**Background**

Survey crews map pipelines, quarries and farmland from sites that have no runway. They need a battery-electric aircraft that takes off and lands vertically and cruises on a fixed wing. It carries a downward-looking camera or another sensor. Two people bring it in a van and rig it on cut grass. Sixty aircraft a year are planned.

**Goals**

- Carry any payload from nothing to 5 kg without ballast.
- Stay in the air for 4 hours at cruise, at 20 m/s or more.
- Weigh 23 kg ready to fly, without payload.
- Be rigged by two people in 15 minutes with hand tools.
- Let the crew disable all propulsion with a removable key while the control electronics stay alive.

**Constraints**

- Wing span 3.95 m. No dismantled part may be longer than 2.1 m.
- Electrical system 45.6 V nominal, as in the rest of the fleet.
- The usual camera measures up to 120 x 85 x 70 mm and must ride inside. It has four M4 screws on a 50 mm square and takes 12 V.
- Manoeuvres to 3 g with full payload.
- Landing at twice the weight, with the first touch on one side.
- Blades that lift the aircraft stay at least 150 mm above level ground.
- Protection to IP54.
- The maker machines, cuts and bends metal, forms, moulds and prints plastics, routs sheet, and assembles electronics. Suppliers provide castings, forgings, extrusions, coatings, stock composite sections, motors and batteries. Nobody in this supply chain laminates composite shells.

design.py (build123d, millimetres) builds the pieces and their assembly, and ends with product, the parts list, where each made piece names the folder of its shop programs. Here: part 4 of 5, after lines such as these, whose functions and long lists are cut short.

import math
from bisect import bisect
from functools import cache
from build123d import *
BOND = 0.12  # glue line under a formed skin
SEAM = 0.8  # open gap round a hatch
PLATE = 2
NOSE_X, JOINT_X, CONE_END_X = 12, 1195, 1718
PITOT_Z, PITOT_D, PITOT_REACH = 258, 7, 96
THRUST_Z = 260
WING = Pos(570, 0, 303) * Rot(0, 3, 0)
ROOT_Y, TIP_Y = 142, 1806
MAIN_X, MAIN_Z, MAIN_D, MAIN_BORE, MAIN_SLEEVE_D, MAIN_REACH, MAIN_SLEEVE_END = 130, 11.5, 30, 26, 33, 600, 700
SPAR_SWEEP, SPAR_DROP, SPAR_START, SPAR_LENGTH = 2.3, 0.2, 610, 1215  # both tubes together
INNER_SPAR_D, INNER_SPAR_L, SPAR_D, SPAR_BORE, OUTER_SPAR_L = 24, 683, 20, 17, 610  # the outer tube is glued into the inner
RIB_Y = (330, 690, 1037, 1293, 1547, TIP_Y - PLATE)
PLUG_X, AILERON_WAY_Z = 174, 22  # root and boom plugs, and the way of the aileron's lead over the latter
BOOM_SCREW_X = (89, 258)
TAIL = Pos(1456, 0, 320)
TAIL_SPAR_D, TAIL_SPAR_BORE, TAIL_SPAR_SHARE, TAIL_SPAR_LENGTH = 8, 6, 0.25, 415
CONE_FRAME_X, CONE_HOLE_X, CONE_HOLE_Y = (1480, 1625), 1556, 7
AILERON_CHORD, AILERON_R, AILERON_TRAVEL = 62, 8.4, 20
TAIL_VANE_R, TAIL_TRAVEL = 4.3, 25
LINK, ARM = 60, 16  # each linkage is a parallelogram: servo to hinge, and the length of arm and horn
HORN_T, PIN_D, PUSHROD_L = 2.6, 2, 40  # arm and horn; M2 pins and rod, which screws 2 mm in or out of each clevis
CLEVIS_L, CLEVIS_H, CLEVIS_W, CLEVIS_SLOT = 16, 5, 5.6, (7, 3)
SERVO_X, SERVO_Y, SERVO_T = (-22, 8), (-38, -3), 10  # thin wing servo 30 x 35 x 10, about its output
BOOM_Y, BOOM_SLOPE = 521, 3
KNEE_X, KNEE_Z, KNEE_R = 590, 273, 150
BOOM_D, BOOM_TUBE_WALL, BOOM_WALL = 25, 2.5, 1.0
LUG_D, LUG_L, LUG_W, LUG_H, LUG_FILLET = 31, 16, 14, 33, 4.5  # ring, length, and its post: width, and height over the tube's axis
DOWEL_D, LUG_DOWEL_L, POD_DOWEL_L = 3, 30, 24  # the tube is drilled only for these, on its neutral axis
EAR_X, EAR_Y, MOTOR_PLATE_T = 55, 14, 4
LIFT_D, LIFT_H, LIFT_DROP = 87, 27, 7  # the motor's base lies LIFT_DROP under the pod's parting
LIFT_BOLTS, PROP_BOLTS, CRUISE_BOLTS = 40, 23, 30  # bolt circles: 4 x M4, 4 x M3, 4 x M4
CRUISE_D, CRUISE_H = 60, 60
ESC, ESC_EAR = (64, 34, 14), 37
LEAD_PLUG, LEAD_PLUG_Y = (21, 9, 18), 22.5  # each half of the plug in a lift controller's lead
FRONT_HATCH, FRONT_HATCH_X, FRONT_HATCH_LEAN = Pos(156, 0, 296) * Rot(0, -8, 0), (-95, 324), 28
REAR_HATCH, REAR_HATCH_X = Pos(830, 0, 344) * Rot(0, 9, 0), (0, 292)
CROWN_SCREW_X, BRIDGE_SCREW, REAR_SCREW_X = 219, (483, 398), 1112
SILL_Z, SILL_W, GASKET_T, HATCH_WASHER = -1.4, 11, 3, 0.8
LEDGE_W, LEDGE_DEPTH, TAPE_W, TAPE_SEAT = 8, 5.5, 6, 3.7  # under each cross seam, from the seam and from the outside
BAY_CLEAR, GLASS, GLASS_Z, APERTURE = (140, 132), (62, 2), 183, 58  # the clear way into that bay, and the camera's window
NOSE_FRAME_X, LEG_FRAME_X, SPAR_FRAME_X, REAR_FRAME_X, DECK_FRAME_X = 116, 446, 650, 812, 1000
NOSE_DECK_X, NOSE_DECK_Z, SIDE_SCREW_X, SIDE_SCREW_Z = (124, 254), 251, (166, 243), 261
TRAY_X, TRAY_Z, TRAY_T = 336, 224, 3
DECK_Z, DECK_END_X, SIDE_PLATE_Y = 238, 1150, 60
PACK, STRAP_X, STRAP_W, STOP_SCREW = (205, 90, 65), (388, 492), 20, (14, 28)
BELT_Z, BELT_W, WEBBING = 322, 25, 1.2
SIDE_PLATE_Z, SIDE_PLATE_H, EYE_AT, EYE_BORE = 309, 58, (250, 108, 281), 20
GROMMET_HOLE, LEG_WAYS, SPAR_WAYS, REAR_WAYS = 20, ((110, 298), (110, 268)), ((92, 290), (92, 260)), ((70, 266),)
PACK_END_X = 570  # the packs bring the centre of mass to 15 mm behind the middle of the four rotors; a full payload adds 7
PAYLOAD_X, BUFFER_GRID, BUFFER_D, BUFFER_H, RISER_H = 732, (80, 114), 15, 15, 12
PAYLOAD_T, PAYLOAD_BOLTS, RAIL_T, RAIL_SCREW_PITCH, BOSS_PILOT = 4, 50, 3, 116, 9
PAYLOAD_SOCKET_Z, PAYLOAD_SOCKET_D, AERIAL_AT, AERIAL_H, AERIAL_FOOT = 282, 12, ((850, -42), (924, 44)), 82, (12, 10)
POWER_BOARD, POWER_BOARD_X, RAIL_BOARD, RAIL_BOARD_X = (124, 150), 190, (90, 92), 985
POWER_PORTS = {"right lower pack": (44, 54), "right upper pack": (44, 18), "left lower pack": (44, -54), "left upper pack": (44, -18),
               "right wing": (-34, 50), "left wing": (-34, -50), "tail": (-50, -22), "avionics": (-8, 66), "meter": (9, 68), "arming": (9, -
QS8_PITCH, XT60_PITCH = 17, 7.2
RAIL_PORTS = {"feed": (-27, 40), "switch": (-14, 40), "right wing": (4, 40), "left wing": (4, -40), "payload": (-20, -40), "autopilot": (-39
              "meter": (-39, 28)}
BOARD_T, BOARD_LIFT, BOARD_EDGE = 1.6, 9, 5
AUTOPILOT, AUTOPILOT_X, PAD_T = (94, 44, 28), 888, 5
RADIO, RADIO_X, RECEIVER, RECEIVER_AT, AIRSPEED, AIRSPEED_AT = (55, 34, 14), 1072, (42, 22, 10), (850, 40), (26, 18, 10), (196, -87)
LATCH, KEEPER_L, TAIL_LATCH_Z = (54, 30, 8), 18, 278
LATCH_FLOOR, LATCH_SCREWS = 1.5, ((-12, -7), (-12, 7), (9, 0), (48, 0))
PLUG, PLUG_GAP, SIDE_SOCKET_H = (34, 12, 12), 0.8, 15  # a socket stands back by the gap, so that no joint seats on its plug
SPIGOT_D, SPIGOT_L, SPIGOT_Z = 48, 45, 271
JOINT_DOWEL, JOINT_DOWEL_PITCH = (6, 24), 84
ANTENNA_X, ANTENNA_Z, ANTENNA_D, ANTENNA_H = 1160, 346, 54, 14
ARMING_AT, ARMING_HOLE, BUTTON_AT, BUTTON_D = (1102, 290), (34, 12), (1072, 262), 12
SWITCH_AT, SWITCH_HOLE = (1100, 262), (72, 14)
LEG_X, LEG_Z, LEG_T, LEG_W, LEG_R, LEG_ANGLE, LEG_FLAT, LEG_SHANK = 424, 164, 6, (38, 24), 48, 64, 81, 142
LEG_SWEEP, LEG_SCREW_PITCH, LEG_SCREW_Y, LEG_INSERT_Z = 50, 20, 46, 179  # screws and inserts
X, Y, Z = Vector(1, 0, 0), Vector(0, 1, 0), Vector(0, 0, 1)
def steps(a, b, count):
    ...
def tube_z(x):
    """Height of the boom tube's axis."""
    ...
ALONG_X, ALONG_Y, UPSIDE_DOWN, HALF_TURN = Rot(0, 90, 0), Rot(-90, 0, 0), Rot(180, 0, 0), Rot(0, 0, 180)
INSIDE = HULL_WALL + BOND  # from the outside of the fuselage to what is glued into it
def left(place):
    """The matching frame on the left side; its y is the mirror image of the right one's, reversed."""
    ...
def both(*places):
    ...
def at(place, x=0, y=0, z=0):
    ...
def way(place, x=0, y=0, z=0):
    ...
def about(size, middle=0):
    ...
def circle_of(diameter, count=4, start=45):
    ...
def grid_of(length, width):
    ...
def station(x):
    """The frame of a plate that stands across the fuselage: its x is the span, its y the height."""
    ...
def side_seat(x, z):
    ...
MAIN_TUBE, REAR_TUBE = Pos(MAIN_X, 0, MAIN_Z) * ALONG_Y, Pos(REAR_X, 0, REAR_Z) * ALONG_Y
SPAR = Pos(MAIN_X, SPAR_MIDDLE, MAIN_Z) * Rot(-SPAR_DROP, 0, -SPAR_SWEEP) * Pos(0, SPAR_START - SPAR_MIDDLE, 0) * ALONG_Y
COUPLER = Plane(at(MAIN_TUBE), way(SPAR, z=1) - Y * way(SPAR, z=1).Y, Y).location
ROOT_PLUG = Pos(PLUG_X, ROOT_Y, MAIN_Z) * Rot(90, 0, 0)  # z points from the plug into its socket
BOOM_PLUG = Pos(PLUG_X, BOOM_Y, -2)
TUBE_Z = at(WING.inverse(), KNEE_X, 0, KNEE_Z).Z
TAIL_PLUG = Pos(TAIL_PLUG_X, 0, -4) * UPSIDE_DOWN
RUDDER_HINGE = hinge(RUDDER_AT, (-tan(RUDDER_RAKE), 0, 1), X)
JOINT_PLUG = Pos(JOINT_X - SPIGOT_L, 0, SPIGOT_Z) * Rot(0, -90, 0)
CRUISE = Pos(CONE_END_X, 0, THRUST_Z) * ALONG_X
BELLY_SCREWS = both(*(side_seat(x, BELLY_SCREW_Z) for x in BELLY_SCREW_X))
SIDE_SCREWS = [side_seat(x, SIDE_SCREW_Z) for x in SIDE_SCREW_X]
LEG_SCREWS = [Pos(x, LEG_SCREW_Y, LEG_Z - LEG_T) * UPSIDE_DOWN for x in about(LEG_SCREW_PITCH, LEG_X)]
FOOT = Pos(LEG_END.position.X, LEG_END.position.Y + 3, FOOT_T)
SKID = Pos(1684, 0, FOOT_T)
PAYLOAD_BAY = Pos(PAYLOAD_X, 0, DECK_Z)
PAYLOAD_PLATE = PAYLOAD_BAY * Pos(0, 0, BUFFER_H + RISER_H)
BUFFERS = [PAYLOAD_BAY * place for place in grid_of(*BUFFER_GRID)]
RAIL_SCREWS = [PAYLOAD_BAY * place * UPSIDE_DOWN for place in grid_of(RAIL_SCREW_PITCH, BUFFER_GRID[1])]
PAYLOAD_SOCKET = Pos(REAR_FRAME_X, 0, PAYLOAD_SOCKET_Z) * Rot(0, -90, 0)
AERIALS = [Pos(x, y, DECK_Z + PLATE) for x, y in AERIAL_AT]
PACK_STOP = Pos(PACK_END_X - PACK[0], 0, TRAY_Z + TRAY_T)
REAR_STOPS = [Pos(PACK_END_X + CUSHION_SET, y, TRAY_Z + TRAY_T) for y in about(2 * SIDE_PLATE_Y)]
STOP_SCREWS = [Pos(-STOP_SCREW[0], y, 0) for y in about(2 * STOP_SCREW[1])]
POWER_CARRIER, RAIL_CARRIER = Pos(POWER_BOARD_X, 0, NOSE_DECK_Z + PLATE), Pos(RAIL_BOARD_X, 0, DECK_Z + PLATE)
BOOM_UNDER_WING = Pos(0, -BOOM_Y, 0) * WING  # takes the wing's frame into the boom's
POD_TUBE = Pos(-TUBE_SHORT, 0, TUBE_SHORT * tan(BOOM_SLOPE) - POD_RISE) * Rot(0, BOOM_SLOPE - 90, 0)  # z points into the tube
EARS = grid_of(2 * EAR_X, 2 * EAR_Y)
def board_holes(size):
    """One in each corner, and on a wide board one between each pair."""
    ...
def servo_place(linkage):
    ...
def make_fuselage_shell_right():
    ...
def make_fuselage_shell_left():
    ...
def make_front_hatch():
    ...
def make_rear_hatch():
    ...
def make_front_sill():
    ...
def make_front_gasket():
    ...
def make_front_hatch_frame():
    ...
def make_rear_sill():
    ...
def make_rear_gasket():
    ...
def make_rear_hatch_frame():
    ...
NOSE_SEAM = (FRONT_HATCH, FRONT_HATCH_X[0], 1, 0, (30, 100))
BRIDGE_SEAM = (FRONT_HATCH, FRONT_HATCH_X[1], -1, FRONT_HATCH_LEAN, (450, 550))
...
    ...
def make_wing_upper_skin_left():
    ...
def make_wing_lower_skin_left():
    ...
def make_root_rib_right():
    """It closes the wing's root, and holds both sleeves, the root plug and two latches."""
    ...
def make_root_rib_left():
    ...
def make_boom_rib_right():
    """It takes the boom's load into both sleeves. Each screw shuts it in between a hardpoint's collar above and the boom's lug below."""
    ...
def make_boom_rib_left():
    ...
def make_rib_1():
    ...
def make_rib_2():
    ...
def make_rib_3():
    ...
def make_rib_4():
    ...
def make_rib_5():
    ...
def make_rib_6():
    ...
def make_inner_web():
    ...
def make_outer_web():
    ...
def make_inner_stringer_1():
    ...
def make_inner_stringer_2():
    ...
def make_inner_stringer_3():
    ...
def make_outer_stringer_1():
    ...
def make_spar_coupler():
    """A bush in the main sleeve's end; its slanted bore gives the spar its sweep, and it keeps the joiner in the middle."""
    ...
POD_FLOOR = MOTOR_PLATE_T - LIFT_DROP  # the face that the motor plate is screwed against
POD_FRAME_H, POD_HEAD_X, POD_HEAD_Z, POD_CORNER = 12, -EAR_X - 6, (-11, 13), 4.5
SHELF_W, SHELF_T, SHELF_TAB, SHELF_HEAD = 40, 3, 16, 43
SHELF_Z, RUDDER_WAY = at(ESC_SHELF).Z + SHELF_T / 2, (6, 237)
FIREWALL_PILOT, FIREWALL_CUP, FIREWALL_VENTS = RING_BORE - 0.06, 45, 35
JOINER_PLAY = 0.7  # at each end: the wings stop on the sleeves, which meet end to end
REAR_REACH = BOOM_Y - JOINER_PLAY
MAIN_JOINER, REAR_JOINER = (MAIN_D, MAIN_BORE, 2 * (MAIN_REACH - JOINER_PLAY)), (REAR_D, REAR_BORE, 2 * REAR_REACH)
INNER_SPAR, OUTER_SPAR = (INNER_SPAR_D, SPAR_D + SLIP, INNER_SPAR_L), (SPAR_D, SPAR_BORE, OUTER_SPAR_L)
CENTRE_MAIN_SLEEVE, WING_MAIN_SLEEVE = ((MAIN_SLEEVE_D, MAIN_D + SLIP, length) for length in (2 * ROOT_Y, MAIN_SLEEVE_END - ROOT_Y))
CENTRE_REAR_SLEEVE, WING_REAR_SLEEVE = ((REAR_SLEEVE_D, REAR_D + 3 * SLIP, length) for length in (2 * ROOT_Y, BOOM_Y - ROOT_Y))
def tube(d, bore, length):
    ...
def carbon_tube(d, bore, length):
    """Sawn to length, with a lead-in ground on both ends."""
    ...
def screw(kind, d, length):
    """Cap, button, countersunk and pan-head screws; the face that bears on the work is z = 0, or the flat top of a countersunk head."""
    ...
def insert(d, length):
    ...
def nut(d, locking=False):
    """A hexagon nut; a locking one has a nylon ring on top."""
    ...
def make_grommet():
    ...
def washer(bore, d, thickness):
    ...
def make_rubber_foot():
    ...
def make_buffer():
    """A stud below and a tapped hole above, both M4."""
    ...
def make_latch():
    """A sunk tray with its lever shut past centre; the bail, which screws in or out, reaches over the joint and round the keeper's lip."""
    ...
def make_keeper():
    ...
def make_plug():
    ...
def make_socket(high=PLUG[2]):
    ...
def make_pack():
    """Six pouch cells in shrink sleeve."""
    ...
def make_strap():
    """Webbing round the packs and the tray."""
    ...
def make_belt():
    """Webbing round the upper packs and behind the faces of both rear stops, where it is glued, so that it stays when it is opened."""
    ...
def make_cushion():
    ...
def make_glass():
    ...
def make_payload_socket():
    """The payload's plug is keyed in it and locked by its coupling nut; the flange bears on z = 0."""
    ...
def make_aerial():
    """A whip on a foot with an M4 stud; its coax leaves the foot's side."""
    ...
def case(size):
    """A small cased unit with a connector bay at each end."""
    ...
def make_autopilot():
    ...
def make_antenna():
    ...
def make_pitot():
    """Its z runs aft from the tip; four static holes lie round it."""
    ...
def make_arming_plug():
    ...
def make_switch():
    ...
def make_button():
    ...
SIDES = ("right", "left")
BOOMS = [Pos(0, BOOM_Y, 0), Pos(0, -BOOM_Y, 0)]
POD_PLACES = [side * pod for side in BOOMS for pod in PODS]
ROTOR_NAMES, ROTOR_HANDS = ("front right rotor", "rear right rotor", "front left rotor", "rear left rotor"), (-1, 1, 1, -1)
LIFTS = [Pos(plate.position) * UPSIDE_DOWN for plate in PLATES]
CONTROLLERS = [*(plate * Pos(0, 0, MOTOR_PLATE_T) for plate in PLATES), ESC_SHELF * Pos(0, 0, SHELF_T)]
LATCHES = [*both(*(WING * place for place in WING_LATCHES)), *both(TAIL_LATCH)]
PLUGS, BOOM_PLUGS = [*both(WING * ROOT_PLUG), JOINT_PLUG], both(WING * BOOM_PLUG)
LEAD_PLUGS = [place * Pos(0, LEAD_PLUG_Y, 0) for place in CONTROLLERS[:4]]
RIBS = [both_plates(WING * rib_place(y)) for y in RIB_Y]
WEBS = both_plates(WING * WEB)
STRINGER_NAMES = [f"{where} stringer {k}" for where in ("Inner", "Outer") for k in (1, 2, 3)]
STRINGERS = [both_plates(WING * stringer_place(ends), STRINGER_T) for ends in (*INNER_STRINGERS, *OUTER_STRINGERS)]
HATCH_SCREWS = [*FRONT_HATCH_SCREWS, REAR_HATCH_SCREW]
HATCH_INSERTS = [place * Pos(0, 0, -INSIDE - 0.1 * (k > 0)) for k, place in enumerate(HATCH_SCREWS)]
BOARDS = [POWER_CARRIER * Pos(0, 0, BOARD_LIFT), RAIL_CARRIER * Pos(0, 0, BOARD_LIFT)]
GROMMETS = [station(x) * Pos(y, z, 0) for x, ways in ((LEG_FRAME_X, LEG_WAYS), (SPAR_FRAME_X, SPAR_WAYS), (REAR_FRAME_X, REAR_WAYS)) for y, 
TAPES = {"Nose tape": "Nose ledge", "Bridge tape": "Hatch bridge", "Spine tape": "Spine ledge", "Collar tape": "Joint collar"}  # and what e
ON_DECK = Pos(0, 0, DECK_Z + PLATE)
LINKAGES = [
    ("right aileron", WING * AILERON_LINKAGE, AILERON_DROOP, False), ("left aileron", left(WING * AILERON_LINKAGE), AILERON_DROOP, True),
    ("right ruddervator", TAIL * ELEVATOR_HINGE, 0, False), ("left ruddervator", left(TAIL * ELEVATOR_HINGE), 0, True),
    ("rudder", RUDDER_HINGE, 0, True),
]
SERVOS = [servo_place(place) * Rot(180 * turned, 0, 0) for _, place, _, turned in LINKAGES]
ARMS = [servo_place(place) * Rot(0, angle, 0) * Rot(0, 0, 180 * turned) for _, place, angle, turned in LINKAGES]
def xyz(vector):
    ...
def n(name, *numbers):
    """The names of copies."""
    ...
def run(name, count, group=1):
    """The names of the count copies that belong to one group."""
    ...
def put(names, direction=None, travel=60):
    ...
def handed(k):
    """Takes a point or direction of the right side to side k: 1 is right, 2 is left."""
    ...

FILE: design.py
def field_steps():
    """What the crew does: booms on the wings, wings and tail on the fuselage, packs in, hatches shut, propellers on."""
    up, steps_ = way(WING, z=1), [put(n("Main joiner") + n("Rear joiner"), Y, 800)]
    for k, side in enumerate(SIDES, 1):
        steps_ += [put([f"@{side} wing"], handed(k)(Y), 500), put([f"@{side} boom"], -up), put(run("Boom washer", 2, k), up), put(run("Boom screw", 2, k), up, 90)]
    steps_ += [put(["@tail cone"], X, 70), put(["@tailplane"], Z), put(run("Tail washer", 2), Z), put(run("Tail screw", 2), Z)]
    for k, place in enumerate(LATCHES, 1):
        steps_ += [put(n("Latch", k) + n("Latch keeper", k), way(place, z=1), 30), put(run("Latch screw", len(LATCH_SCREWS), k), way(place, z=1), 30)]
    steps_ += [*({"put": n("Pack", k), "path": [[0, 0, 30], [-108, 0, 0], [0, 0, 200]]} for k in (1, 2)),
               *({"put": n("Pack", k), "path": [[-108, 0, 0], [0, 0, 200]]} for k in (3, 4)), {"put": run("Strap", 2), "in_place": "tied"},
               {"put": n("Belt"), "in_place": "tied"}, put(["@front hatch"], Z, 160),
               {"put": ["@rear hatch"], "turn": {"at": xyz(at(REAR_HATCH, 0, 0, 38)), "axis": [0, -1, 0], "angle": TONGUE_TILT},
                "path": [xyz(way(REAR_HATCH, TONGUE_REACH + LEDGE_W + 3)), [0, 0, 120]]},
               *(put(n(name, k), way(place, z=1), 30) for k, place in enumerate(HATCH_SCREWS, 1) for name in ("Hatch washer", "Hatch screw"))]
    for k in range(1, 5):
        steps_ += [put(lift_propeller_name(k), -Z, 30), put(n("Clamp plate", k), -Z, 30), put(run("Propeller screw", 4, k), -Z, 30)]
    return [*steps_, put(n("Pusher"), X), put(n("Spinner"), X), put(run("Pusher screw", 4), X)]


def lift_propeller_name(k):
    return n("Propeller CW" if ROTOR_HANDS[k - 1] > 0 else "Propeller CCW", (k + 1) // 2)


def joins():
    def join(kind, names, *others):
        return [[a, b, kind] for a in names for group in others for b in group]

    def glue(name, *others):
        return join("glue", name, *others)

    shells, cone = n("Fuselage shell right") + n("Fuselage shell left"), n("Cone shell right") + n("Cone shell left")
    tail_skins = n("Tail upper skin") + n("Tail lower skin")
    found = [
        *glue(shells[:1], shells[1:]),
        *glue(shells, *map(n, ("Nose cap", "Nose frame", "Leg frame", "Spar frame", "Rear frame", "Deck frame", "Payload deck", "Avionics deck", "Front sill",
                               "Rear sill", "Nose ledge", "Spine ledge", "Hatch bridge", "Belly rim", "Joint collar", "Leg mount", "Leg pad", "Antenna base"))),
        *glue(n("Belly rim"), n("Spar frame"), n("Rear frame")),
        *glue(n("Spar frame"), run("Side plate", 2), n("Payload deck"), n("Pack tray"), run("Rear stop", 2)),
        *glue(n("Rear frame"), run("Side plate", 2), n("Payload deck"), n("Avionics deck")),
        *glue(run("Side plate", 2), n("Centre main sleeve"), n("Centre rear sleeve")), *glue(n("Pack tray"), n("Leg frame"), n("Leg mount"), n("Stop bar"), run("Rear stop", 2)),
        # Autopilot, radio, receiver, airspeed sensor and the lead plugs lie on peelable double-sided tape
        *glue(n("Avionics deck"), *map(n, ("Deck frame", "Rail carrier", "Autopilot pad", "Radio", "Receiver"))), *glue(n("Autopilot pad"), n("Autopilot")),
        *glue(n("Nose deck"), *map(n, ("Deck rail right", "Deck rail left", "Power carrier", "Hatch post", "Airspeed sensor"))),
        *glue(n("Payload deck"), run("Payload boss", 4)), *glue(n("Belly cover"), n("Camera window")),
        *glue(n("Front sill"), n("Front gasket")), *glue(n("Rear sill"), n("Rear gasket")), *glue(n("Front hatch"), n("Front hatch frame")),
        *glue(n("Rear hatch"), n("Rear hatch frame"), n("Hatch tongue")), *glue(n("Nose cap"), n("Pitot tube")), *glue(n("Antenna base"), n("Antenna")),
        *([f"{tape}-1", f"{carrier}-1", "glue"] for tape, carrier in TAPES.items()),
        # Their own clips and nuts hold these four on a bead of sealant
        *glue(shells[:1], n("Switch")), *glue(shells[1:], n("Arming plug"), n("Button")), *glue(n("Rear frame"), n("Payload socket")),
        *join("snap", n("Leg frame"), run("Grommet", 4)), *join("snap", n("Spar frame"), run("Grommet", 4, 2)), *join("snap", n("Rear frame"), run("Grommet", 2, 5)),
        # Every insert is knurled and melted in, not pressed cold
        *join("press", n("Leg mount"), run("Leg insert", 4)), *join("press", n("Belly rim"), run("Belly insert", 4)), *join("press", n("Stop bar"), run("Stop insert", 2)),
        *join("press", n("Hatch post"), n("Hatch insert")), *join("press", n("Hatch bridge"), n("Hatch insert", 2, 3)),
        *join("press", n("Joint collar"), n("Hatch insert", 4)), *glue(n("Joint collar"), n("Socket", 3)),
        # Straps and belt are drawn tight through a loop and shut by hook-and-loop
        *join("tie", run("Strap", 2), n("Pack tray"), n("Pack", 3, 4)), *glue(n("Belt"), run("Rear stop", 2)),
        *glue(cone[:1], cone[1:]), *glue(cone, *map(n, ("Cone collar", "Front cone frame", "Rear cone frame", "Cone ring", "Pylon", "Ventral fin"))),
        *glue(n("Cone collar"), n("Plug", 3), run("Joint dowel", 2)), *glue(n("Leg pad"), run("Leg sleeve", 4)),
        *glue(n("Pylon"), n("Socket", 4)), *join("press", n("Pylon"), run("Pylon insert", 2)), *glue(n("Ventral fin"), n("Rudder wire"), n("Foot", 3)),
        *glue(tail_skins[:1], tail_skins[1:]), *glue(n("Tail block"), tail_skins, run("Tail spar", 2), run("Tail sleeve", 2), n("Side-entry plug", 3)),
        *glue(n("Tail joiner"), n("Tail block"), run("Tail spar", 2)),
    ]
    for k, side in enumerate(SIDES, 1):
        skins, boom_skins = n(f"Wing upper skin {side}") + n(f"Wing lower skin {side}"), n("Boom upper skin", k) + n("Boom lower skin", k)
        ribs, root, boom_rib = [n(f"Rib {r}", k) for r in range(1, 7)], n(f"Root rib {side}"), n(f"Boom rib {side}")
        stringers = [f"{name}-{k}" for name in STRINGER_NAMES]
        found += [
            *glue(n(f"Wing stub {side}"), [shells[k - 1]], n("Centre main sleeve"), n("Centre rear sleeve"), n("Socket", k)),
            *glue(n(f"Shoe {side}"), n("Leg bow"), n("Foot", k)), *glue(n("Rear stop", k), n("Cushion", k)),
            *glue(skins[:1], skins[1:]), *glue(skins, root, boom_rib, *ribs, n("Inner web", k), n("Outer web", k), n(f"Servo frame {side}")),
            *glue(n("Wing main sleeve", k), root, boom_rib, *ribs[:2], n("Spar coupler", k)), *glue(n("Wing rear sleeve", k), root, boom_rib, ribs[0]),
            *glue(n("Inner spar", k), n("Spar coupler", k), ribs[2], n("Spar", k)), *glue(n("Spar", k), *ribs[3:], n(f"Winglet {side}")),
            *glue(stringers[:3], skins, ribs[0]), *glue(stringers[3:], skins, *ribs[1:4]), *glue(ribs[5], n(f"Winglet {side}"), n("Aileron wire", k)),
            *glue(root, n("Plug", k)), *glue(boom_rib, n("Side-entry socket", k), n("Front hardpoint", k), n("Rear hardpoint", k)),
            *glue(n("Aileron", k), run("Aileron cap", 2, k), n("Aileron horn", k)),
            *glue(n("Boom tube", k), run("Boom lug", 2, k), run("Pod frame", 2, k), n(f"Saddle {side}"), boom_skins),
            *glue(boom_skins[:1], boom_skins[1:]), *glue(n(f"Saddle {side}"), n("Side-entry plug", k)),
            *glue(n(f"Tail tip {side}"), tail_skins, n("Tail spar", k), n("Tail wire", k)), *glue(n(f"Tail web {side}"), tail_skins, n("Tail spar", k)),
        ]
    for k in range(1, 5):
        found += [*join("press", n("Boom lug", k), n("Lug dowel", k)), *join("press", n("Pod frame", k), n("Pod dowel", k)),
                  *join("press", n("Payload boss", k), n("Payload insert", k)), *glue(n("Motor plate", k), n("Lead plug", k))]
    return found


def motion():
    """Bodies, joints, loops and drives of the ten axes."""
    bodies, joints, loops, drives = {"airframe": n("Fuselage shell right")}, [], [], []

    def turns(name, on, place, axis, **more):
        joints.append({"name": name, "type": "hinge", "on": on, "moves": name, "at": xyz(place), "axis": xyz(axis), **more})

    for k, (name, hand, place) in enumerate(zip(ROTOR_NAMES, ROTOR_HANDS, LIFTS), 1):
        bodies[name] = [*n("Lift motor bell", k), *lift_propeller_name(k), *n("Clamp plate", k), *run("Propeller screw", 4, k)]
        turns(name, "airframe", at(place), way(place, z=hand))
        drives.append({"joint": name, "by": n("Lift motor windings", k) + n("Lift motor bell", k), "rated": 2, "peak": 4, "speed": 39000})
    bodies["pusher"] = [*n("Cruise motor bell"), *n("Pusher"), *n("Spinner"), *run("Pusher screw", 4)]
    turns("pusher", "airframe", at(CRUISE), -X)
    drives.append({"joint": "pusher", "by": n("Cruise motor windings") + n("Cruise motor bell"), "rated": 1.5, "peak": 3, "speed": 42000})
    surfaces = [*([*n("Aileron", k), *run("Aileron cap", 2, k), *n("Aileron horn", k)] for k in (1, 2)),
                n("Ruddervator right"), n("Ruddervator left"), n("Rudder")]
    for k, ((name, place, angle, _), copies) in enumerate(zip(LINKAGES, surfaces), 1):
        axis, travel, arm, pushrod = way(place, y=1), AILERON_TRAVEL if k < 3 else TAIL_TRAVEL, f"{name} servo", f"{name} pushrod"
        ends = [copy for piece in ("Rod nut", "Clevis", "Clevis pin", "Pin nut") for copy in run(piece, 2, k)]
        bodies |= {name: copies, arm: n("Servo arm", k), pushrod: n("Pushrod", k) + ends}
        turns(name, "airframe", at(place), axis, range=[-travel - angle, travel - angle])
        # Arm and pushrod follow the surface through its range; the servo itself turns 60 degrees each way
        turns(arm, "airframe", at(servo_place(place)), axis)
        turns(pushrod, arm, at(ARMS[k - 1], z=-ARM), axis)
        loops.append({"between": [pushrod, name], "at": xyz(at(ARMS[k - 1], z=-ARM) + way(place, LINK)), "axis": xyz(axis)})
        drives.append({"joint": name, "by": n("Servo", k) + n("Servo arm", k), "rated": 1, "peak": 2, "speed": 400})
    return {"bodies": bodies, "joints": joints, "loops": loops, "drives": drives}


def pieces():
    white, black, metal = "white paint", "black plastic", "aluminium"

    def made(material, finish, *names, **more):
        return {name: {"folder": name.lower().replace(" ", "_"), "material": material, "finish": finish, **more} for name in names}

    def pair(*names):
        return [f"{name} {side}" for name in names for side in SIDES]

    def bought(what, finish, material, grams, threads=None):
        return {"bought": what, "finish": finish, "material": material, "grams": grams, **({"threads": threads} if threads else {})}

    def thread(d, pitch, zs, places=(Location(),), male=False):
        return [{"male": male, "d": d, "pitch": pitch, "from": xyz(at(p, z=zs[0])), "to": xyz(at(p, z=zs[1]))} for p in places]

    def carbon(d, bore, length):
        return bought(f"carbon tube {d} x {bore} x {length:.0f}", "#26282b plastic", "carbon fibre", round(math.pi / 4 * (d * d - bore * bore) * length * 0.00155))

    lift, cruise = "brushless outrunner motor 87 x 27, 170 rpm/V, 12S, 40 A, 75 A peak, IP54", "brushless outrunner motor 60 x 60, 190 rpm/V, 12S, 35 A, 60 A peak, IP54, with angle sensor"
    servo, latch = "thin wing servo 30 x 35 x 10, 7.4 V, metal gears, 2 N m, IP54", "flush adjustable draw latch 72 x 30 with keeper"
    lead = "keyed plug and socket for a lead, 2 x 80 A and 2 signal pins, IP54 when mated"
    contacts = "2 x 150 A and 12 pins of 5 A, IP54 when mated"
    # Machine screws without a lock nut have a dry nylon patch; no liquid thread-locker comes near the polycarbonate
    standard = {
        "Side screw": "TAPPING 2.9x9.5", "Latch screw": "TAPPING 2.9x9.5", "Board screw": "TAPPING 2.9x9.5", "Fin screw": "TAPPING 2.9x13",
        "Servo screw": "TAPPING 2.2x13", "Rudder servo screw": "TAPPING 2.2x6.5", "Hatch screw": "ISO7380 M4x8", "Belly screw": "ISO7380 M3x8",
        "Leg screw": "ISO7380 M5x30", "Stop screw": "ISO4762 M4x12", "Buffer screw": "ISO7380 M4x20", "Buffer washer": "ISO7089 M4", "Buffer nut": "ISO10511 M4",
        "Rail screw": "ISO4762 M4x10", "Aerial nut": "ISO10511 M4", "Lug dowel": f"ISO2338 {DOWEL_D}x{LUG_DOWEL_L}", "Pod dowel": f"ISO2338 {DOWEL_D}x{POD_DOWEL_L}",
        "Joint dowel": "ISO2338 {}x{}".format(*JOINT_DOWEL),
        "Pushrod": f"ROD M2x{PUSHROD_L}", "Rod nut": "ISO4032 M2", "Clevis pin": "ISO4762 M2x8", "Pin nut": "ISO10511 M2",
        "Boom screw": "ISO4762 M6x40", "Boom washer": "ISO7089 M6", "Tail screw": "ISO4762 M5x30", "Tail washer": "ISO7089 M5",
        "Lift motor screw": "ISO10642 M4x8", "Cruise motor screw": "ISO4762 M4x8", "Plate screw": "ISO4762 M3x10", "Controller screw": "ISO7380 M3x6",
        "Propeller screw": "ISO7380 M3x16", "Pusher screw": "ISO7380 M3x20", "Firewall screw": "ISO7380 M3x8", "Hatch insert": "INSERT M4x6", "Stop insert": "INSERT M4x6",
        "Belly insert": "INSERT M3x5", "Payload insert": "INSERT M4x6", "Leg insert": "INSERT M5x8", "Pylon insert": "INSERT M5x8", "Foot": "FOOT 8x2",
    }
    return {
        **made("PC", white, *pair("Fuselage shell", "Cone shell", "Wing upper skin", "Wing lower skin"), "Front hatch", "Rear hatch",
               "Boom upper skin", "Boom lower skin", "Tail upper skin", "Tail lower skin", "Aileron"),
        **made("PA12", white, *pair("Wing stub", "Winglet", "Servo cover", "Saddle", "Tip fin", "Ruddervator", "Shoe"), "Nose cap", "Belly cover", "Leg pad",
               "Antenna base", "Pylon", "Ventral fin", "Rudder", "Aileron cap", "Aileron horn"),
        **made("PA12", "white plastic", *pair("Root rib", "Boom rib", "Servo frame", "Deck rail", "Tail tip", "Tail web"), "Spar coupler", "Joint collar",
               "Cone collar", "Belly rim", "Hatch post", "Hatch bridge", "Hatch tongue", "Nose ledge", "Spine ledge", "Power carrier", "Rail carrier",
               "Leg mount", "Pack stop", "Stop bar", "Rear stop", "Payload boss", "Tail block"),
        **made("phenolic laminate", "#2b2b2d plastic", "Front sill", "Rear sill", "Front hatch frame", "Rear hatch frame", "Nose frame", "Leg frame", "Spar frame",
               "Rear frame", "Deck frame", "Side plate", "Pack tray", "Nose deck", "Payload deck", "Avionics deck",
               *(f"Rib {k}" for k in range(1, 7)), *STRINGER_NAMES, "Inner web", "Outer web", "Front cone frame", "Rear cone frame"),
        **made("foam", "dark grey plastic", "Front gasket", "Rear gasket", "Autopilot pad"),
        **made("aluminium 7075-T6", white, "Leg bow"),
        **made("aluminium 6061-T6", "black anodised aluminium", "Payload plate", threads=thread(4, 0.7, (0, PAYLOAD_T), grid_of(PAYLOAD_BOLTS, PAYLOAD_BOLTS))),
        **made("aluminium 6061-T6", metal, "Boom tube", "Front hardpoint", "Rear hardpoint", "Leg sleeve", "Tail sleeve"),
        **made("aluminium 6061-T6", "black anodised aluminium", "Clamp plate", "Spinner", "Payload rail"),
        **made("aluminium 6061-T6", metal, "Pod frame", threads=thread(3, 0.5, (POD_FLOOR, POD_FLOOR + POD_FRAME_H), EARS)),
        **made("aluminium 7075-T6", metal, "Boom lug", threads=thread(6, 1, (LUG_H, BOOM_D / 2), [ALONG_X])),
        **made("aluminium 6061-T6", "black anodised aluminium", "Motor plate", threads=thread(3, 0.5, (0, MOTOR_PLATE_T), [Pos(x, 0, 0) for x in about(2 * ESC_EAR)])),
        **made("aluminium 6061-T6", metal, "Controller shelf", threads=thread(3, 0.5, (0, SHELF_T), [Pos(x, 0, 0) for x in about(2 * ESC_EAR)])),
        **made("aluminium 6061-T6", metal, "Firewall", "Cone ring"), **made("stainless spring steel 301", "stainless steel", "Tail joiner"),
        **made("stainless steel 304", "stainless steel", "Aileron wire", "Tail wire", "Rudder wire"),
        **made("FR4", "green plastic", "Power board", "Rail board"),
        **{name: {"bought": what} for name, what in standard.items()},
        **{name: {"bought": standard[name], "finish": "stainless steel"} for name in ("Boom screw", "Boom washer", "Tail screw", "Tail washer", "Hatch screw", "Leg screw")},
        "Main joiner": carbon(*MAIN_JOINER), "Rear joiner": carbon(*REAR_JOINER), "Centre main sleeve": carbon(*CENTRE_MAIN_SLEEVE),
        "Centre rear sleeve": carbon(*CENTRE_REAR_SLEEVE), "Wing main sleeve": carbon(*WING_MAIN_SLEEVE), "Wing rear sleeve": carbon(*WING_REAR_SLEEVE),
        "Inner spar": carbon(*INNER_SPAR), "Spar": carbon(*OUTER_SPAR), "Tail spar": carbon(TAIL_SPAR_D, TAIL_SPAR_BORE, TAIL_SPAR_LENGTH),
        "Lift motor base": bought(lift, "black paint", "aluminium", 50, thread(4, 0.7, (0, 5), circle_of(LIFT_BOLTS))),
        "Lift motor windings": bought(lift, "copper", "copper", 220), "Lift motor bearing": bought(lift, "steel", "steel", 6),
        "Lift motor bell": bought(lift, "black paint", "steel", 140, thread(3, 0.5, (LIFT_H, LIFT_H - 7), circle_of(PROP_BOLTS))),
        "Cruise motor base": bought(cruise, "black paint", "aluminium", 46, thread(4, 0.7, (0, 5), circle_of(CRUISE_BOLTS))),
        "Cruise motor windings": bought(cruise, "copper", "copper", 300), "Cruise motor bearing": bought(cruise, "steel", "steel", 7),
        "Cruise motor bell": bought(cruise, "black paint", "steel", 230, thread(3, 0.5, (CRUISE_H, CRUISE_H - 7), circle_of(PROP_BOLTS))),
        "Propeller CW": bought("carbon propeller 24 x 8, clockwise", black, "carbon fibre", 62),
        "Propeller CCW": bought("carbon propeller 24 x 8, anticlockwise", black, "carbon fibre", 62),
        "Pusher": bought("carbon pusher propeller 19 x 12", black, "carbon fibre", 58),
        "Controller": bought("brushless speed controller 12S 80 A, IP54, with input for an angle sensor", "black paint", "aluminium", 85),
        "Servo": bought(servo, "#25272a paint", "aluminium", 26), "Servo arm": bought(servo, black, "steel", 2),
        "Hatch washer": bought("sealing washer 4 x 8 x 1", "black rubber", "rubber EPDM", 0.1),
        "Clevis": bought("aluminium clevis M2 for a screw pin", "black anodised aluminium", "aluminium", 0.7,
                         thread(2, 0.4, (CLEVIS_L, CLEVIS_SLOT[0] + 1), [ALONG_X])),
        **dict.fromkeys(TAPES, bought("self-adhesive foam sealing tape 6 x 3", "dark grey plastic", "foam", 0.6)),
        "Grommet": {**bought("rubber grommet for a 20 mm hole, 20 x 15, 2 mm panel", "black rubber", "rubber", 2), "flexible": True},
        "Latch": bought(latch, "stainless steel", "stainless steel", 26), "Latch keeper": bought(latch, "stainless steel", "stainless steel", 9),
        "Plug": bought(f"blind-mate plug, {contacts}", black, "PA6", 12), "Side-entry plug": bought(f"side-entry blind-mate plug, {contacts}", black, "PA6", 12),
        "Socket": bought(f"blind-mate socket, {contacts}, floating 0.8", black, "PA6", 11),
        "Side-entry socket": bought(f"side-entry blind-mate socket, {contacts}, floating 0.8", black, "PA6", 13),
        "Lead plug": bought(lead, "yellow plastic", "PA6", 6), "Lead socket": bought(lead, "yellow plastic", "PA6", 6),
        "Payload socket": bought("panel socket, 12 pins of 3 A, with screw lock", "nickel", "brass", 12),
        "Camera window": bought(f"coated glass disc {GLASS[0]} x {GLASS[1]}", "clear", "glass", 15),
        "Riser": bought(f"spacer 10 x 4.3 x {RISER_H}", metal, "aluminium", 2),
        "Aerial": bought("whip aerial 900 MHz with M4 stud and coax lead", black, "ABS", 9, thread(4, 0.7, (0, -9), male=True)),
        "Cushion": bought("self-adhesive foam strip 30 x 10", "dark grey plastic", "foam", 3),
        "Pack": bought("lithium polymer pack 6S 22.8 V 25 Ah with protection board and thermistor", "#3c4f76 plastic", "lithium cells", 2450),
        "Strap": {**bought("hook-and-loop strap 20 mm", "black fabric", "fabric", 14), "flexible": True},
        "Belt": {**bought("hook-and-loop strap 25 mm", "black fabric", "fabric", 20), "flexible": True},
        "Buffer": bought("rubber buffer mount 15 x 15 M4, stud 10 mm and tapped hole", "black rubber", "rubber", 6,
                         thread(4, 0.7, (0, -10), male=True) + thread(4, 0.7, (BUFFER_H, BUFFER_H - 4))),
        "Autopilot": bought("autopilot module 5 V 3 W with inertial sensors and barometer", "#d9661f paint", "aluminium", 75),
        "Radio": bought("data radio module 5 V 2 W", "#30343a paint", "aluminium", 32), "Receiver": bought("control receiver module 5 V 0.5 W", black, "ABS", 12),
        "Airspeed sensor": bought("airspeed sensor module 5 V 0.1 W", black, "ABS", 6), "Antenna": bought("satellite antenna with compass, 5 V 0.5 W", black, "ABS", 35),
        "Pitot tube": bought("pitot-static tube 7 x 130", "white paint", "aluminium", 12),
        "Arming plug": bought("arming key plug with panel socket, sealed, 60 V 3 A", "#c0281e plastic", "PA6", 24),
        "Switch": bought("sealed slide switch 60 V 10 A", "#c0281e plastic", "PA6", 14), "Button": bought("sealed push button 12 mm, 5 V 0.1 A", black, "PA6", 4),
    }

def cables():
    found, poles = [], ((-1, "red"), (1, "black"))

    def lay(d, colour, start, *points, k=1):
        """A cable from a terminal (its place and direction) through points to another terminal."""
        (first, leaving), *middle, (last, arriving) = start, *points
        points = [Vector(p) for p in (first, *middle, last)]
        ways = [Vector(leaving), *((b - p).normalized() + (p - a).normalized() for a, p, b in zip(points, points[1:], points[2:])), Vector(arriving)]
        found.append({"d": d, "finish": f"{colour} rubber",
                      "through": [["airframe", xyz(handed(k)(p)), xyz(handed(k)(w).normalized())] for p, w in zip(points, ways)]})

    def power(name, x=0, y=0):
        return at(BOARDS[0] * Pos(*POWER_PORTS[name], BOARD_T), x, y), Z

    def rail(name, way_=1):
        return at(BOARDS[1] * Pos(*RAIL_PORTS[name], BOARD_T)), Z * way_

    def end(place, x, y, z, *direction):
        return at(place, x, y, z), way(place, *direction)

    def trunk(side, dy, dz):
        """Beside the packs and through the lower grommets."""
        middles = [(390, 108, 268), (LEG_FRAME_X + 1, *LEG_WAYS[1]), (560, 103, 264), (SPAR_FRAME_X + 1, *SPAR_WAYS[1]), (730, 83, 262), (REAR_FRAME_X + 1, *REAR_WAYS[0])]
        return [(x, side * (y + dy), z + dz) for x, y, z in middles]

    def half_turn(place, first, last, bulge):
        """Points of a half circle from first to last, bulging along x."""
        middle, radius = (Vector(first) + last) / 2, (Vector(first) - last) / 2
        return [at(place, *(middle + radius * math.cos(a) + X * bulge * radius.length * math.sin(a))) for a in steps(0, math.pi, 5)]

    def eye(side, dy, dz):
        """Outside the hatch post and through the deck rail's eye."""
        x, y, z = EYE_AT
        return [(CROWN_SCREW_X + 2, side * (y - 10 + dy), z + dz), (x, side * (y + dy), z + dz), (x + 55, side * (y + 2 + dy), z + 2 * dz)]

    front, deck, servo, tail_servo, back = PACK_END_X - PACK[0], DECK_Z + PLATE, SERVOS[0], SERVOS[2], PLUG_GAP + PLUG[2]
    for k in (1, 2):
        for t, colour in poles:
            # Each pack's own lead, which is unplugged and comes out with it
            y = POWER_PORTS["right upper pack"][1] + t * QS8_PITCH / 2
            lay(5.5, colour, power("right upper pack", y=t * QS8_PITCH / 2), (240, y, 320), (275, y, 345), ((front, y + 10, 345), X), k=k)
            y = POWER_PORTS["right lower pack"][1] + t * QS8_PITCH / 2
            lay(5.5, colour, power("right lower pack", y=t * QS8_PITCH / 2), (238, y, 308), (266, y, 326), (310, y, 294), ((front, y, 272), X), k=k)
            # To the wing's root, and on to the boom and the aileron
            lay(5.5, colour, power("right wing", y=t * QS8_PITCH / 2), (159, 53 + 8 * t, 300 - 3 * t), (180, 73 + 3 * t, 310 - 3 * t), (200, 88 + 3 * t, 295 - t), *eye(1, 3 * t, 4),
                (390, 108, 298 - 3 * t), (LEG_FRAME_X + 1, LEG_WAYS[0][0], LEG_WAYS[0][1] - 3 * t), (560, 103, 294 - 3 * t),
                (SPAR_FRAME_X + 1, SPAR_WAYS[0][0] - 2 * t, SPAR_WAYS[0][1] - 2.2 * t), (698 + 4 * t, 78 - 3 * t, 283 - t), (726 + 8 * t, 75 - 3 * t, 291),
                at(WING, PLUG_X + 10 * t, 99, MAIN_Z), end(WING * ROOT_PLUG, 11 * t, 0, back, 0, 0, -1), k=k)
            lay(5.5, colour, end(WING * ROOT_PLUG, 11 * t, 0, -PLUG[2], 0, 0, -1), at(WING, PLUG_X + 9 * t, RIB_Y[0], 11), at(WING, PLUG_X + 9 * t, 480, 9.5),
                end(WING * BOOM_PLUG, 9 * t, -PLUG[1] / 2, 11.5, 0, 1), k=k)
        lay(4, "grey", rail("right wing"), (970, 34, 282), (900, 30, 294), (813, 28, 318), (780, 28, 320), at(WING, PLUG_X + 4, 58, MAIN_Z + 6),
            at(WING, PLUG_X, 100, MAIN_Z), end(WING * ROOT_PLUG, 0, 0, back, 0, 0, -1), k=k)
        lay(2.5, "grey", end(WING * ROOT_PLUG, -2, 0, -PLUG[2], 0, 0, -1), at(WING, PLUG_X - 1, RIB_Y[0], 10), at(WING, PLUG_X, 480, 9.5),
            end(WING * BOOM_PLUG, 0, -PLUG[1] / 2, 11.5, 0, 1), k=k)
        lay(4, "grey", end(WING * ROOT_PLUG, 2, 0, -PLUG[2], 0, 0, -1), at(WING, PLUG_X + 3, RIB_Y[0], 16), *(at(WING, PLUG_X + 3, y, AILERON_WAY_Z) for y in (490, 545)),
            at(WING, 183, RIB_Y[1], 13), at(WING, 190, RIB_Y[2], 10), at(WING, 196, RIB_Y[3], 9), at(servo, -14, -62), end(servo, -14, SERVO_Y[0], 0, 0, 1), k=k)
        lay(4, "grey", end(TAIL * TAIL_PLUG, 6, -PLUG[1] / 2, -8.5, 0.2, -1, -0.15), at(tail_servo, -14, -104), at(tail_servo, -14, -70),
            end(tail_servo, -14, SERVO_Y[0], 0, 0, 1), k=k)
    # In each half of a boom the leads wind out of the saddle and lie beside the tube: plus and minus on one side, the pulses on the other.
    # Their loop over the controller lets the drive down out of the pod, where it is unplugged.
    for number, (pod, plug) in enumerate(zip(POD_PLACES, LEAD_PLUGS)):
        s, boom_frame = 2 * (number % 2) - 1, BOOMS[number // 2]
        saddle = boom_frame * BOOM_UNDER_WING * Pos(PLUG_X, BOOM_Y, TUBE_Z) * Rot(0, 0, 90 - 90 * s)

        def beside(d, turn, winding):
            """From the saddle to the pod; turn is the angle round the tube from its top, and winding gives it at distances from the plug."""
            def round_tube(x, radius, angle):
                return x, radius * math.sin(math.radians(angle)), radius * math.cos(math.radians(angle))

            near, lug = BOOM_D / 2 + d / 2 + 0.1, abs(BOOM_SCREW_X[s > 0] - PLUG_X)
            _, y, z = round_tube(0, near, turn)
            return [*(at(saddle, *round_tube(x, near + 0.3, angle)) for x, angle in winding),
                    *(at(saddle, *round_tube(x, near + 3, turn)) for x in about(LUG_L, lug)), *(at(saddle, lug + x, y, z) for x in (35, 50)),
                    *(at(boom_frame, x, s * y, tube_z(x) + z) for x in ((KNEE_X, 540, 400) if s < 0 else (1000,))), at(pod * POD_TUBE, z, y, 45)]

        for t, colour in poles:
            lay(4.5, colour, end(saddle, PLUG[0] / 2, 2.3 * t, 19, 1), *beside(4.5, -90 + 9 * t, [(36 + 3 * t, -18 + 14 * t), (45 + 3 * t, -38 + 14 * t), (55 + 2 * t, -62 + 14 * t)]),
                at(pod, -80, -15.5 + t, 6 + 2.4 * t), at(pod, -58, -22.5 + 2.3 * t, 11.8), at(pod, -30, -16.5 + 2.4 * t, 14.3),
                *half_turn(pod, (26, -14 + 2.4 * t, 16.5), (26, LEAD_PLUG_Y, 6 + 4.5 * t), 1)[:-1], end(plug, LEAD_PLUG[0], 0, 9 + 4.5 * t, -1))
            lay(4.5, colour, end(pod, -ESC[0] / 2, -5, 6 + 2.5 * t, -1), *half_turn(pod, (-32, -5, 6 + 2.5 * t), (-32, LEAD_PLUG_Y, 6 + 4.5 * t), -1)[1:-1],
                end(plug, -LEAD_PLUG[0], 0, 9 + 4.5 * t, 1))
        lay(2, "grey", end(saddle, PLUG[0] / 2, 4.8, 18, 1), *beside(2, 90, [(36, 36), (46, 54), (56, 72)]), at(pod, -80, 15, 6), at(pod, -58, 20, 11), at(pod, -30, 13, 13),
            *half_turn(pod, (29, 7, 13.5), (29, LEAD_PLUG_Y, 6), 1), end(plug, LEAD_PLUG[0], 0, 9, -1))
        lay(2, "grey", end(pod, -ESC[0] / 2, 7, 6, -1), *half_turn(pod, (-32, 7, 6), (-32, LEAD_PLUG_Y, 6), -1)[1:], end(plug, -LEAD_PLUG[0], 0, 9, 1))
        for y in (-5, -1, 3):
            lay(4, "black", end(pod, ESC[0] / 2, y - 8, 8, 1), *half_turn(pod, (37.5, y - 8, 8), (37.5, y + 8, -10), 1)[1:-1], end(pod, 35, y + 8, -10, -1))
    # To the cruise controller; a loop in the cone lets its shelf slide out
    for t, colour in poles:
        lay(4.5, colour, power("tail", y=-t * XT60_PITCH / 2), (140, -26 - 3 * t, 292 - 2 * t), (139, -48, 305 - 2.5 * t), (147 - 2.4 * t, -70, 291), (174, -84 - 2.4 * t, 280),
            *eye(-1, 2.4 * t, -1.5), *trunk(-1, 2.4 * t, 2.6), (900, -57 - 2.4 * t, 276), (1000, -52 - 2.4 * t, 276), (1080, -16 - 2.4 * t, SPIGOT_Z - 7 * t),
            end(JOINT_PLUG, -11 * t, 0, back, 0, 0, -1))
        loop_ = [(1270, 256 - 4 * t), (1370, 240), (1387, 255), (1370, 270), (1305, 270), (1288, 285), (1305, 300), (1400, 288)]
        lay(4.5, colour, end(JOINT_PLUG, -11 * t, 0, -PLUG[2], 0, 0, -1), *((x, -11 + 2.5 * t, z) for x, z in loop_), (CONE_FRAME_X[0], -6 + 2.5 * t, 265),
            end(CONTROLLERS[4], -ESC[0] / 2, -6 + 2.5 * t, 9, 1))
    lay(2, "grey", end(JOINT_PLUG, 0, -2, -PLUG[2], 0, 0, -1), *((x, -4, z) for x, z in loop_), (CONE_FRAME_X[0], 1, 265), end(CONTROLLERS[4], -ESC[0] / 2, 1, 9, 1))
    for y, z in ((-1.9, -1.1), (1.9, -1.1), (0, 2.2)):
        lay(3.5, "black", end(CONTROLLERS[4], ESC[0] / 2, 3 * y, 9, 1), (CONE_FRAME_X[1], 2 * y, 266 + z), (1690, y, 278 + z),
            ((CONE_END_X, y, THRUST_Z + FIREWALL_VENTS / 2 + z), X))
    # From the cruise motor's angle sensor, through the firewall's right vent
    lay(2, "grey", end(CONTROLLERS[4], ESC[0] / 2, 12, 9, 1), (CONE_FRAME_X[1], 12, 262), (1690, 17, 261), ((CONE_END_X, FIREWALL_VENTS / 2, THRUST_Z), X))
    # Avionics
    lay(4.5, "black", power("avionics"), (185, 70, 279), (199, 85, 285), *eye(1, -2, -2), *trunk(1, 0, 2), (900, 58, 276), (945, 45, 277), rail("feed", -1))
    lay(2.5, "grey", power("meter"), (200, 71, 276), (206, 87, 279), *eye(1, 2, -4), *trunk(1, 0, -2), (880, 48, 268), (930, 29, 270), rail("meter", -1))
    lay(3, "red", power("arming"), (200, -71, 276), (206, -86, 280), *eye(-1, -2, -6), *trunk(-1, -2.2, -2.6), (930, -60, 266), (1020, -54, 283), (1075, -30, 286),
        end(left(side_seat(*ARMING_AT)), 0, 0, -9, 0, 0, 1))
    lay(3, "grey", ((AIRSPEED_AT[0] + AIRSPEED[0] / 2, AIRSPEED_AT[1], 258), X), (220, -92, 262), (234, -102, 270), *eye(-1, 2, -6)[1:], *trunk(-1, 2.2, -2.8), (834, -56, 254), (826, -24, 251),
        ((AUTOPILOT_X - AUTOPILOT[0] / 2, -10, deck + PAD_T + 5), X))
    for t, _ in poles:
        lay(3.5, "clear", ((34, 0, PITOT_Z + 1.8 * t), X), (80, -14, 260 + 2 * t), (110, -38 + 2 * t, 258 + 2 * t), (121, -58, 258 + 2 * t), (131, -78, 258 + 2 * t), (155, -84, 258 + 2 * t),
            ((AIRSPEED_AT[0] - AIRSPEED[0] / 2, AIRSPEED_AT[1] + 2.2 * t, 258), X))
    lay(3, "grey", rail("autopilot"), (938, 0, 274), ((AUTOPILOT_X + 33, 0, deck + PAD_T + 10), -Z))
    lay(3.5, "red", rail("switch"), (984, 32, 278), (1030, 24, 274), (1075, 22, 264), end(side_seat(*SWITCH_AT), 0, 0, -10, 0, 0, 1))
    lay(5, "grey", rail("tail"), (1044, 0, 276), (1100, 0, 273), end(JOINT_PLUG, 0, 0, back, 0, 0, -1))
    ports = ON_DECK * Pos(AUTOPILOT_X, 0, PAD_T + 10)
    lay(2.5, "grey", (at(ports, 33, -12), Z), (945, -12, 284), (1018, -10, 276), (1033, -8, 256), ((RADIO_X - RADIO[0] / 2, -6, deck + 5), X))
    lay(3, "grey", (at(ports, -33, 12), Z), (864, 24, 272), (884, 38, 256), ((RECEIVER_AT[0] + RECEIVER[0] / 2, RECEIVER_AT[1], deck + 5), -X))
    lay(3, "black", (at(ports, 33, 12), Z), (948, 12, 288), (1050, 9, 292), (1100, CONE_HOLE_Y, 306), (1144, CONE_HOLE_Y, 307), (ANTENNA_X, CONE_HOLE_Y, 323),
        ((ANTENNA_X, CONE_HOLE_Y, ANTENNA_Z), Z))
    lay(2, "grey", (at(ports, -33, -12), Z), (872, -26, 284), (960, -20, 290), (1050, -32, 262), end(left(side_seat(*BUTTON_AT)), 0, 0, -14, 0, 0, 1))
    # To the payload's socket: 12 V; trigger, exposure mark and serial line; and the radio's data
    lay(3, "red", rail("payload"), (948, -32, 278), (880, -14, 284), end(PAYLOAD_SOCKET, -1.5, -2, -12, 0, 0, 1))
    lay(3, "grey", (at(ports, -33, 0), Z), (848, 0, 276), end(PAYLOAD_SOCKET, -1.5, 2, -12, 0, 0, 1))
    lay(2.5, "grey", ((RADIO_X - RADIO[0] / 2, 6, deck + 5), -X), (1033, 8, 256), (1018, 8, 280), (880, 3, 286), end(PAYLOAD_SOCKET, 2, 0, -12, 0, 0, 1))
    # Coax from the radio and from the receiver to their aerials
    lay(2.5, "black", ((RADIO_X + RADIO[0] / 2, 6, deck + 5), X), (1110, 17, deck + 4), (1096, 30, deck + 3), (1030, 51, deck + 3), (960, 51, deck + 3), (944, 49, deck + 4),
        end(AERIALS[1], AERIAL_FOOT[0] / 2, 0, 4, -1))
    lay(2.5, "black", ((RECEIVER_AT[0] - RECEIVER[0] / 2, RECEIVER_AT[1], deck + 5), -X), (820, 31, deck + 4), (820, 20, deck + 4), (824, -26, deck + 3), end(AERIALS[0], -AERIAL_FOOT[0] / 2, 0, 4, 1))
    # To the tailplane's plug and the rudder's servo
    lay(4, "grey", end(JOINT_PLUG, 3, 1.5, -PLUG[2], 0, 0, -1), (1300, 6, 276), (CONE_FRAME_X[0], 6, 275), (1536, CONE_HOLE_Y, 274), (CONE_HOLE_X, CONE_HOLE_Y, 293),
        end(TAIL * TAIL_PLUG, 0, -4, back, 0, 0, -1))
    lay(4, "grey", end(JOINT_PLUG, -3, 1.5, -PLUG[2], 0, 0, -1), (1300, 6, 260), (1440, 6, 239), (CONE_FRAME_X[0] + 1, *RUDDER_WAY), (1520, 6, 240), (1546, CONE_HOLE_Y, 239),
        (CONE_HOLE_X, CONE_HOLE_Y, 228), at(servo_place(RUDDER_HINGE), -10, 54), end(servo_place(RUDDER_HINGE), -10, -SERVO_Y[0], 0, 0, -1))
    return found


if __name__ == "__main__":
    tapping = screw("pan", 2.9, 9.5)
    m3_button, m3_insert, m4_insert, m5_insert = screw("button", 3, 6), insert(3, 5), insert(4, 6), insert(5, 8)
    assembly = Compound(children=[
        Location() * make_fuselage_shell_right(),  # Fuselage shell right-1
        Location() * make_fuselage_shell_left(),  # Fuselage shell left-1
        Location() * make_nose_cap(),  # Nose cap-1
        Pos(-PITOT_REACH, 0, PITOT_Z) * ALONG_X * make_pitot(),  # Pitot tube-1
        FRONT_HATCH * make_front_hatch(),  # Front hatch-1
        FRONT_HATCH * Pos(0, 0, SEAM) * make_front_hatch_frame(),  # Front hatch frame-1
        FRONT_HATCH * Pos(0, 0, SILL_Z) * make_front_gasket(),  # Front gasket-1
        FRONT_HATCH * Pos(0, 0, SILL_Z - PLATE) * make_front_sill(),  # Front sill-1
        REAR_HATCH * make_rear_hatch(),  # Rear hatch-1
        REAR_HATCH * make_hatch_tongue(),  # Hatch tongue-1
        REAR_HATCH * Pos(0, 0, SEAM) * make_rear_hatch_frame(),  # Rear hatch frame-1
        REAR_HATCH * Pos(0, 0, SILL_Z) * make_rear_gasket(),  # Rear gasket-1
        REAR_HATCH * Pos(0, 0, SILL_Z - PLATE) * make_rear_sill(),  # Rear sill-1
        Location() * make_hatch_post(),  # Hatch post-1
        Location() * make_hatch_bridge(),  # Hatch bridge-1
        Location() * make_nose_ledge(),  # Nose ledge-1
        Location() * make_spine_ledge(),  # Spine ledge-1
        Location() * seam_tape(NOSE_SEAM),  # Nose tape-1
        Location() * seam_tape(BRIDGE_SEAM),  # Bridge tape-1
        Location() * seam_tape(SPINE_SEAM),  # Spine tape-1
        Location() * seam_tape(COLLAR_SEAM),  # Collar tape-1
        *[place * m4_insert for place in HATCH_INSERTS],  # Hatch insert
        *[place * washer(4, 8, 1) for place in HATCH_SCREWS],  # Hatch washer
        *[place * Pos(0, 0, HATCH_WASHER) * screw("button", 4, 8) for place in HATCH_SCREWS],  # Hatch screw
        Location() * make_belly_cover(),  # Belly cover-1
        Pos(PAYLOAD_X, 0, GLASS_Z) * make_glass(),  # Camera window-1
        Location() * make_belly_rim(),  # Belly rim-1
        *[place * Pos(0, 0, -INSIDE - 0.2) * m3_insert for place in BELLY_SCREWS],  # Belly insert
        *[place * screw("button", 3, 8) for place in BELLY_SCREWS],  # Belly screw
        station(NOSE_FRAME_X) * make_nose_frame(),  # Nose frame-1
        station(LEG_FRAME_X) * make_leg_frame(),  # Leg frame-1
        station(SPAR_FRAME_X) * make_spar_frame(),  # Spar frame-1
        station(REAR_FRAME_X) * make_rear_frame(),  # Rear frame-1
        station(DECK_FRAME_X) * make_deck_frame(),  # Deck frame-1
        *[place * make_grommet() for place in GROMMETS],  # Grommet
        *[Plane.XZ.offset(y - TRAY_T / 2).location * make_side_plate() for y in about(2 * SIDE_PLATE_Y)],  # Side plate
        Pos(0, 0, NOSE_DECK_Z) * make_nose_deck(),  # Nose deck-1
        Location() * make_deck_rail_right(),  # Deck rail right-1
        Location() * make_deck_rail_left(),  # Deck rail left-1
        *[place * tapping for place in both(*SIDE_SCREWS)],  # Side screw
        POWER_CARRIER * make_power_carrier(),  # Power carrier-1
        BOARDS[0] * make_power_board(),  # Power board-1
        RAIL_CARRIER * make_rail_carrier(),  # Rail carrier-1
        BOARDS[1] * make_rail_board(),  # Rail board-1
        *[board * hole * Pos(0, 0, BOARD_T) * tapping for board, size in zip(BOARDS, (POWER_BOARD, RAIL_BOARD)) for hole in board_holes(size)],  # Board screw
        Pos(*AIRSPEED_AT, NOSE_DECK_Z + PLATE) * case(AIRSPEED),  # Airspeed sensor-1
        Pos(0, 0, TRAY_Z) * make_pack_tray(),  # Pack tray-1
        *[Pos(PACK_END_X, y, TRAY_Z + TRAY_T + z) * make_pack() for z in (0, PACK[2]) for y in about(PACK[1])],  # Pack
        *[Pos(x, 0, TRAY_Z) * make_strap() for x in STRAP_X],  # Strap
        Pos(PACK_END_X, 0, BELT_Z) * make_belt(),  # Belt-1
        PACK_STOP * make_pack_stop(),  # Pack stop-1
        PACK_STOP * Pos(0, 0, -TRAY_T) * make_stop_bar(),  # Stop bar-1
        *[PACK_STOP * place * Pos(0, 0, -TRAY_T) * m4_insert for place in STOP_SCREWS],  # Stop insert
        *[PACK_STOP * place * Pos(0, 0, 4) * screw("cap", 4, 12) for place in STOP_SCREWS],  # Stop screw
        *[place * make_rear_stop() for place in REAR_STOPS],  # Rear stop
        *[place * make_cushion() for place in REAR_STOPS],  # Cushion
        Pos(0, 0, DECK_Z) * make_payload_deck(),  # Payload deck-1
        *[place * make_payload_boss() for place in RAIL_SCREWS],  # Payload boss
        *[place * m4_insert for place in RAIL_SCREWS],  # Payload insert
        *[PAYLOAD_BAY * Pos(0, y, -RAIL_T) * make_payload_rail() for y in about(BUFFER_GRID[1])],  # Payload rail
        *[place * Pos(0, 0, RAIL_T) * screw("cap", 4, 10) for place in RAIL_SCREWS],  # Rail screw
        *[place * make_buffer() for place in BUFFERS],  # Buffer
        *[place * Pos(0, 0, -RAIL_T) * UPSIDE_DOWN * nut(4, locking=True) for place in BUFFERS],  # Buffer nut
        *[place * Pos(0, 0, BUFFER_H) * tube(10, 4.3, RISER_H) for place in BUFFERS],  # Riser
        PAYLOAD_PLATE * make_payload_plate(),  # Payload plate-1
        *[PAYLOAD_PLATE * place * Pos(0, 0, PAYLOAD_T) * washer(4.3, 9, 0.8) for place in grid_of(*BUFFER_GRID)],  # Buffer washer
        *[PAYLOAD_PLATE * place * Pos(0, 0, PAYLOAD_T + 0.8) * screw("button", 4, 20) for place in grid_of(*BUFFER_GRID)],  # Buffer screw
        PAYLOAD_SOCKET * make_payload_socket(),  # Payload socket-1
        Pos(0, 0, DECK_Z) * make_avionics_deck(),  # Avionics deck-1
        ON_DECK * Pos(AUTOPILOT_X, 0, 0) * make_autopilot_pad(),  # Autopilot pad-1
        ON_DECK * Pos(AUTOPILOT_X, 0, PAD_T) * make_autopilot(),  # Autopilot-1
        ON_DECK * Pos(RADIO_X, 0, 0) * case(RADIO),  # Radio-1
        ON_DECK * Pos(*RECEIVER_AT, 0) * case(RECEIVER),  # Receiver-1
        *[place * make_aerial() for place in AERIALS],  # Aerial
        *[place * Pos(0, 0, -PLATE) * UPSIDE_DOWN * nut(4, locking=True) for place in AERIALS],  # Aerial nut
        Location() * make_antenna_base(),  # Antenna base-1
        Pos(ANTENNA_X, 0, ANTENNA_Z) * make_antenna(),  # Antenna-1
        side_seat(*SWITCH_AT) * Pos(0, 0, BOND) * make_switch(),  # Switch-1
        left(side_seat(*ARMING_AT)) * make_arming_plug(),  # Arming plug-1
        left(side_seat(*BUTTON_AT)) * make_button(),  # Button-1
        Location() * make_joint_collar(),  # Joint collar-1
        # Legs
        Location() * make_leg_mount(),  # Leg mount-1
        *[place * Pos(0, 0, LEG_Z - LEG_T - LEG_INSERT_Z) * m5_insert for place in both(*LEG_SCREWS)],  # Leg insert
        Location() * make_leg_pad(),  # Leg pad-1
        *[Pos(at(place).X, at(place).Y, LEG_Z) * make_leg_sleeve() for place in both(*LEG_SCREWS)],  # Leg sleeve
        Location() * make_leg_bow(),  # Leg bow-1
        *[place * screw("button", 5, 30) for place in both(*LEG_SCREWS)],  # Leg screw
        Location() * make_shoe_right(),  # Shoe right-1
        Location() * make_shoe_left(),  # Shoe left-1
        *[place * make_rubber_foot() for place in [*both(FOOT), SKID]],  # Foot
        # Wing roots
        STUB * make_wing_stub_right(),  # Wing stub right-1
        STUB * make_wing_stub_left(),  # Wing stub left-1
        WING * MAIN_TUBE * Pos(0, 0, -ROOT_Y) * carbon_tube(*CENTRE_MAIN_SLEEVE),  # Centre main sleeve-1
        WING * REAR_TUBE * Pos(0, 0, -ROOT_Y) * carbon_tube(*CENTRE_REAR_SLEEVE),  # Centre rear sleeve-1
        WING * MAIN_TUBE * Pos(0, 0, JOINER_PLAY - MAIN_REACH) * carbon_tube(*MAIN_JOINER),  # Main joiner-1
        WING * REAR_TUBE * Pos(0, 0, -REAR_REACH) * carbon_tube(*REAR_JOINER),  # Rear joiner-1
        *[place * make_latch() for place in LATCHES],  # Latch
        *[place * make_keeper() for place in LATCHES],  # Latch keeper
        *[place * Pos(x, y, LATCH_FLOOR - LATCH[2]) * tapping for place in LATCHES for x, y in LATCH_SCREWS],  # Latch screw
        *[place * make_plug() for place in PLUGS],  # Plug
        *[place * make_plug() for place in [*BOOM_PLUGS, TAIL * TAIL_PLUG]],  # Side-entry plug
        *[place * make_socket() for place in [*PLUGS, TAIL * TAIL_PLUG]],  # Socket
        *[place * make_socket(SIDE_SOCKET_H) for place in BOOM_PLUGS],  # Side-entry socket
        # Wings
        WING * make_wing_upper_skin_right(),  # Wing upper skin right-1
        WING * make_wing_upper_skin_left(),  # Wing upper skin left-1
        WING * make_wing_lower_skin_right(),  # Wing lower skin right-1
        WING * make_wing_lower_skin_left(),  # Wing lower skin left-1
        WING * make_root_rib_right(),  # Root rib right-1
        WING * make_root_rib_left(),  # Root rib left-1
        WING * make_boom_rib_right(),  # Boom rib right-1
        WING * make_boom_rib_left(),  # Boom rib left-1
        *[place * make_rib_1() for place in RIBS[0]],  # Rib 1
        *[place * make_rib_2() for place in RIBS[1]],  # Rib 2
        *[place * make_rib_3() for place in RIBS[2]],  # Rib 3
        *[place * make_rib_4() for place in RIBS[3]],  # Rib 4
        *[place * make_rib_5() for place in RIBS[4]],  # Rib 5
        *[place * make_rib_6() for place in RIBS[5]],  # Rib 6
        *[place * make_inner_web() for place in WEBS],  # Inner web
        *[place * make_outer_web() for place in WEBS],  # Outer web
        *[place * carbon_tube(*WING_MAIN_SLEEVE) for place in both(WING * MAIN_TUBE * Pos(0, 0, ROOT_Y))],  # Wing main sleeve
        *[place * carbon_tube(*WING_REAR_SLEEVE) for place in both(WING * REAR_TUBE * Pos(0, 0, ROOT_Y))],  # Wing rear sleeve
        *[place * make_spar_coupler() for place in both(WING * COUPLER)],  # Spar coupler
        *[place * carbon_tube(*INNER_SPAR) for place in both(WING * SPAR)],  # Inner spar
        *[place * carbon_tube(*OUTER_SPAR) for place in both(WING * SPAR * Pos(0, 0, SPAR_LENGTH - OUTER_SPAR_L))],  # Spar
        *[place * make_inner_stringer_1() for place in STRINGERS[0]],  # Inner stringer 1
        *[place * make_inner_stringer_2() for place in STRINGERS[1]],  # Inner stringer 2
        *[place * make_inner_stringer_3() for place in STRINGERS[2]],  # Inner stringer 3
        *[place * make_outer_stringer_1() for place in STRINGERS[3]],  # Outer stringer 1
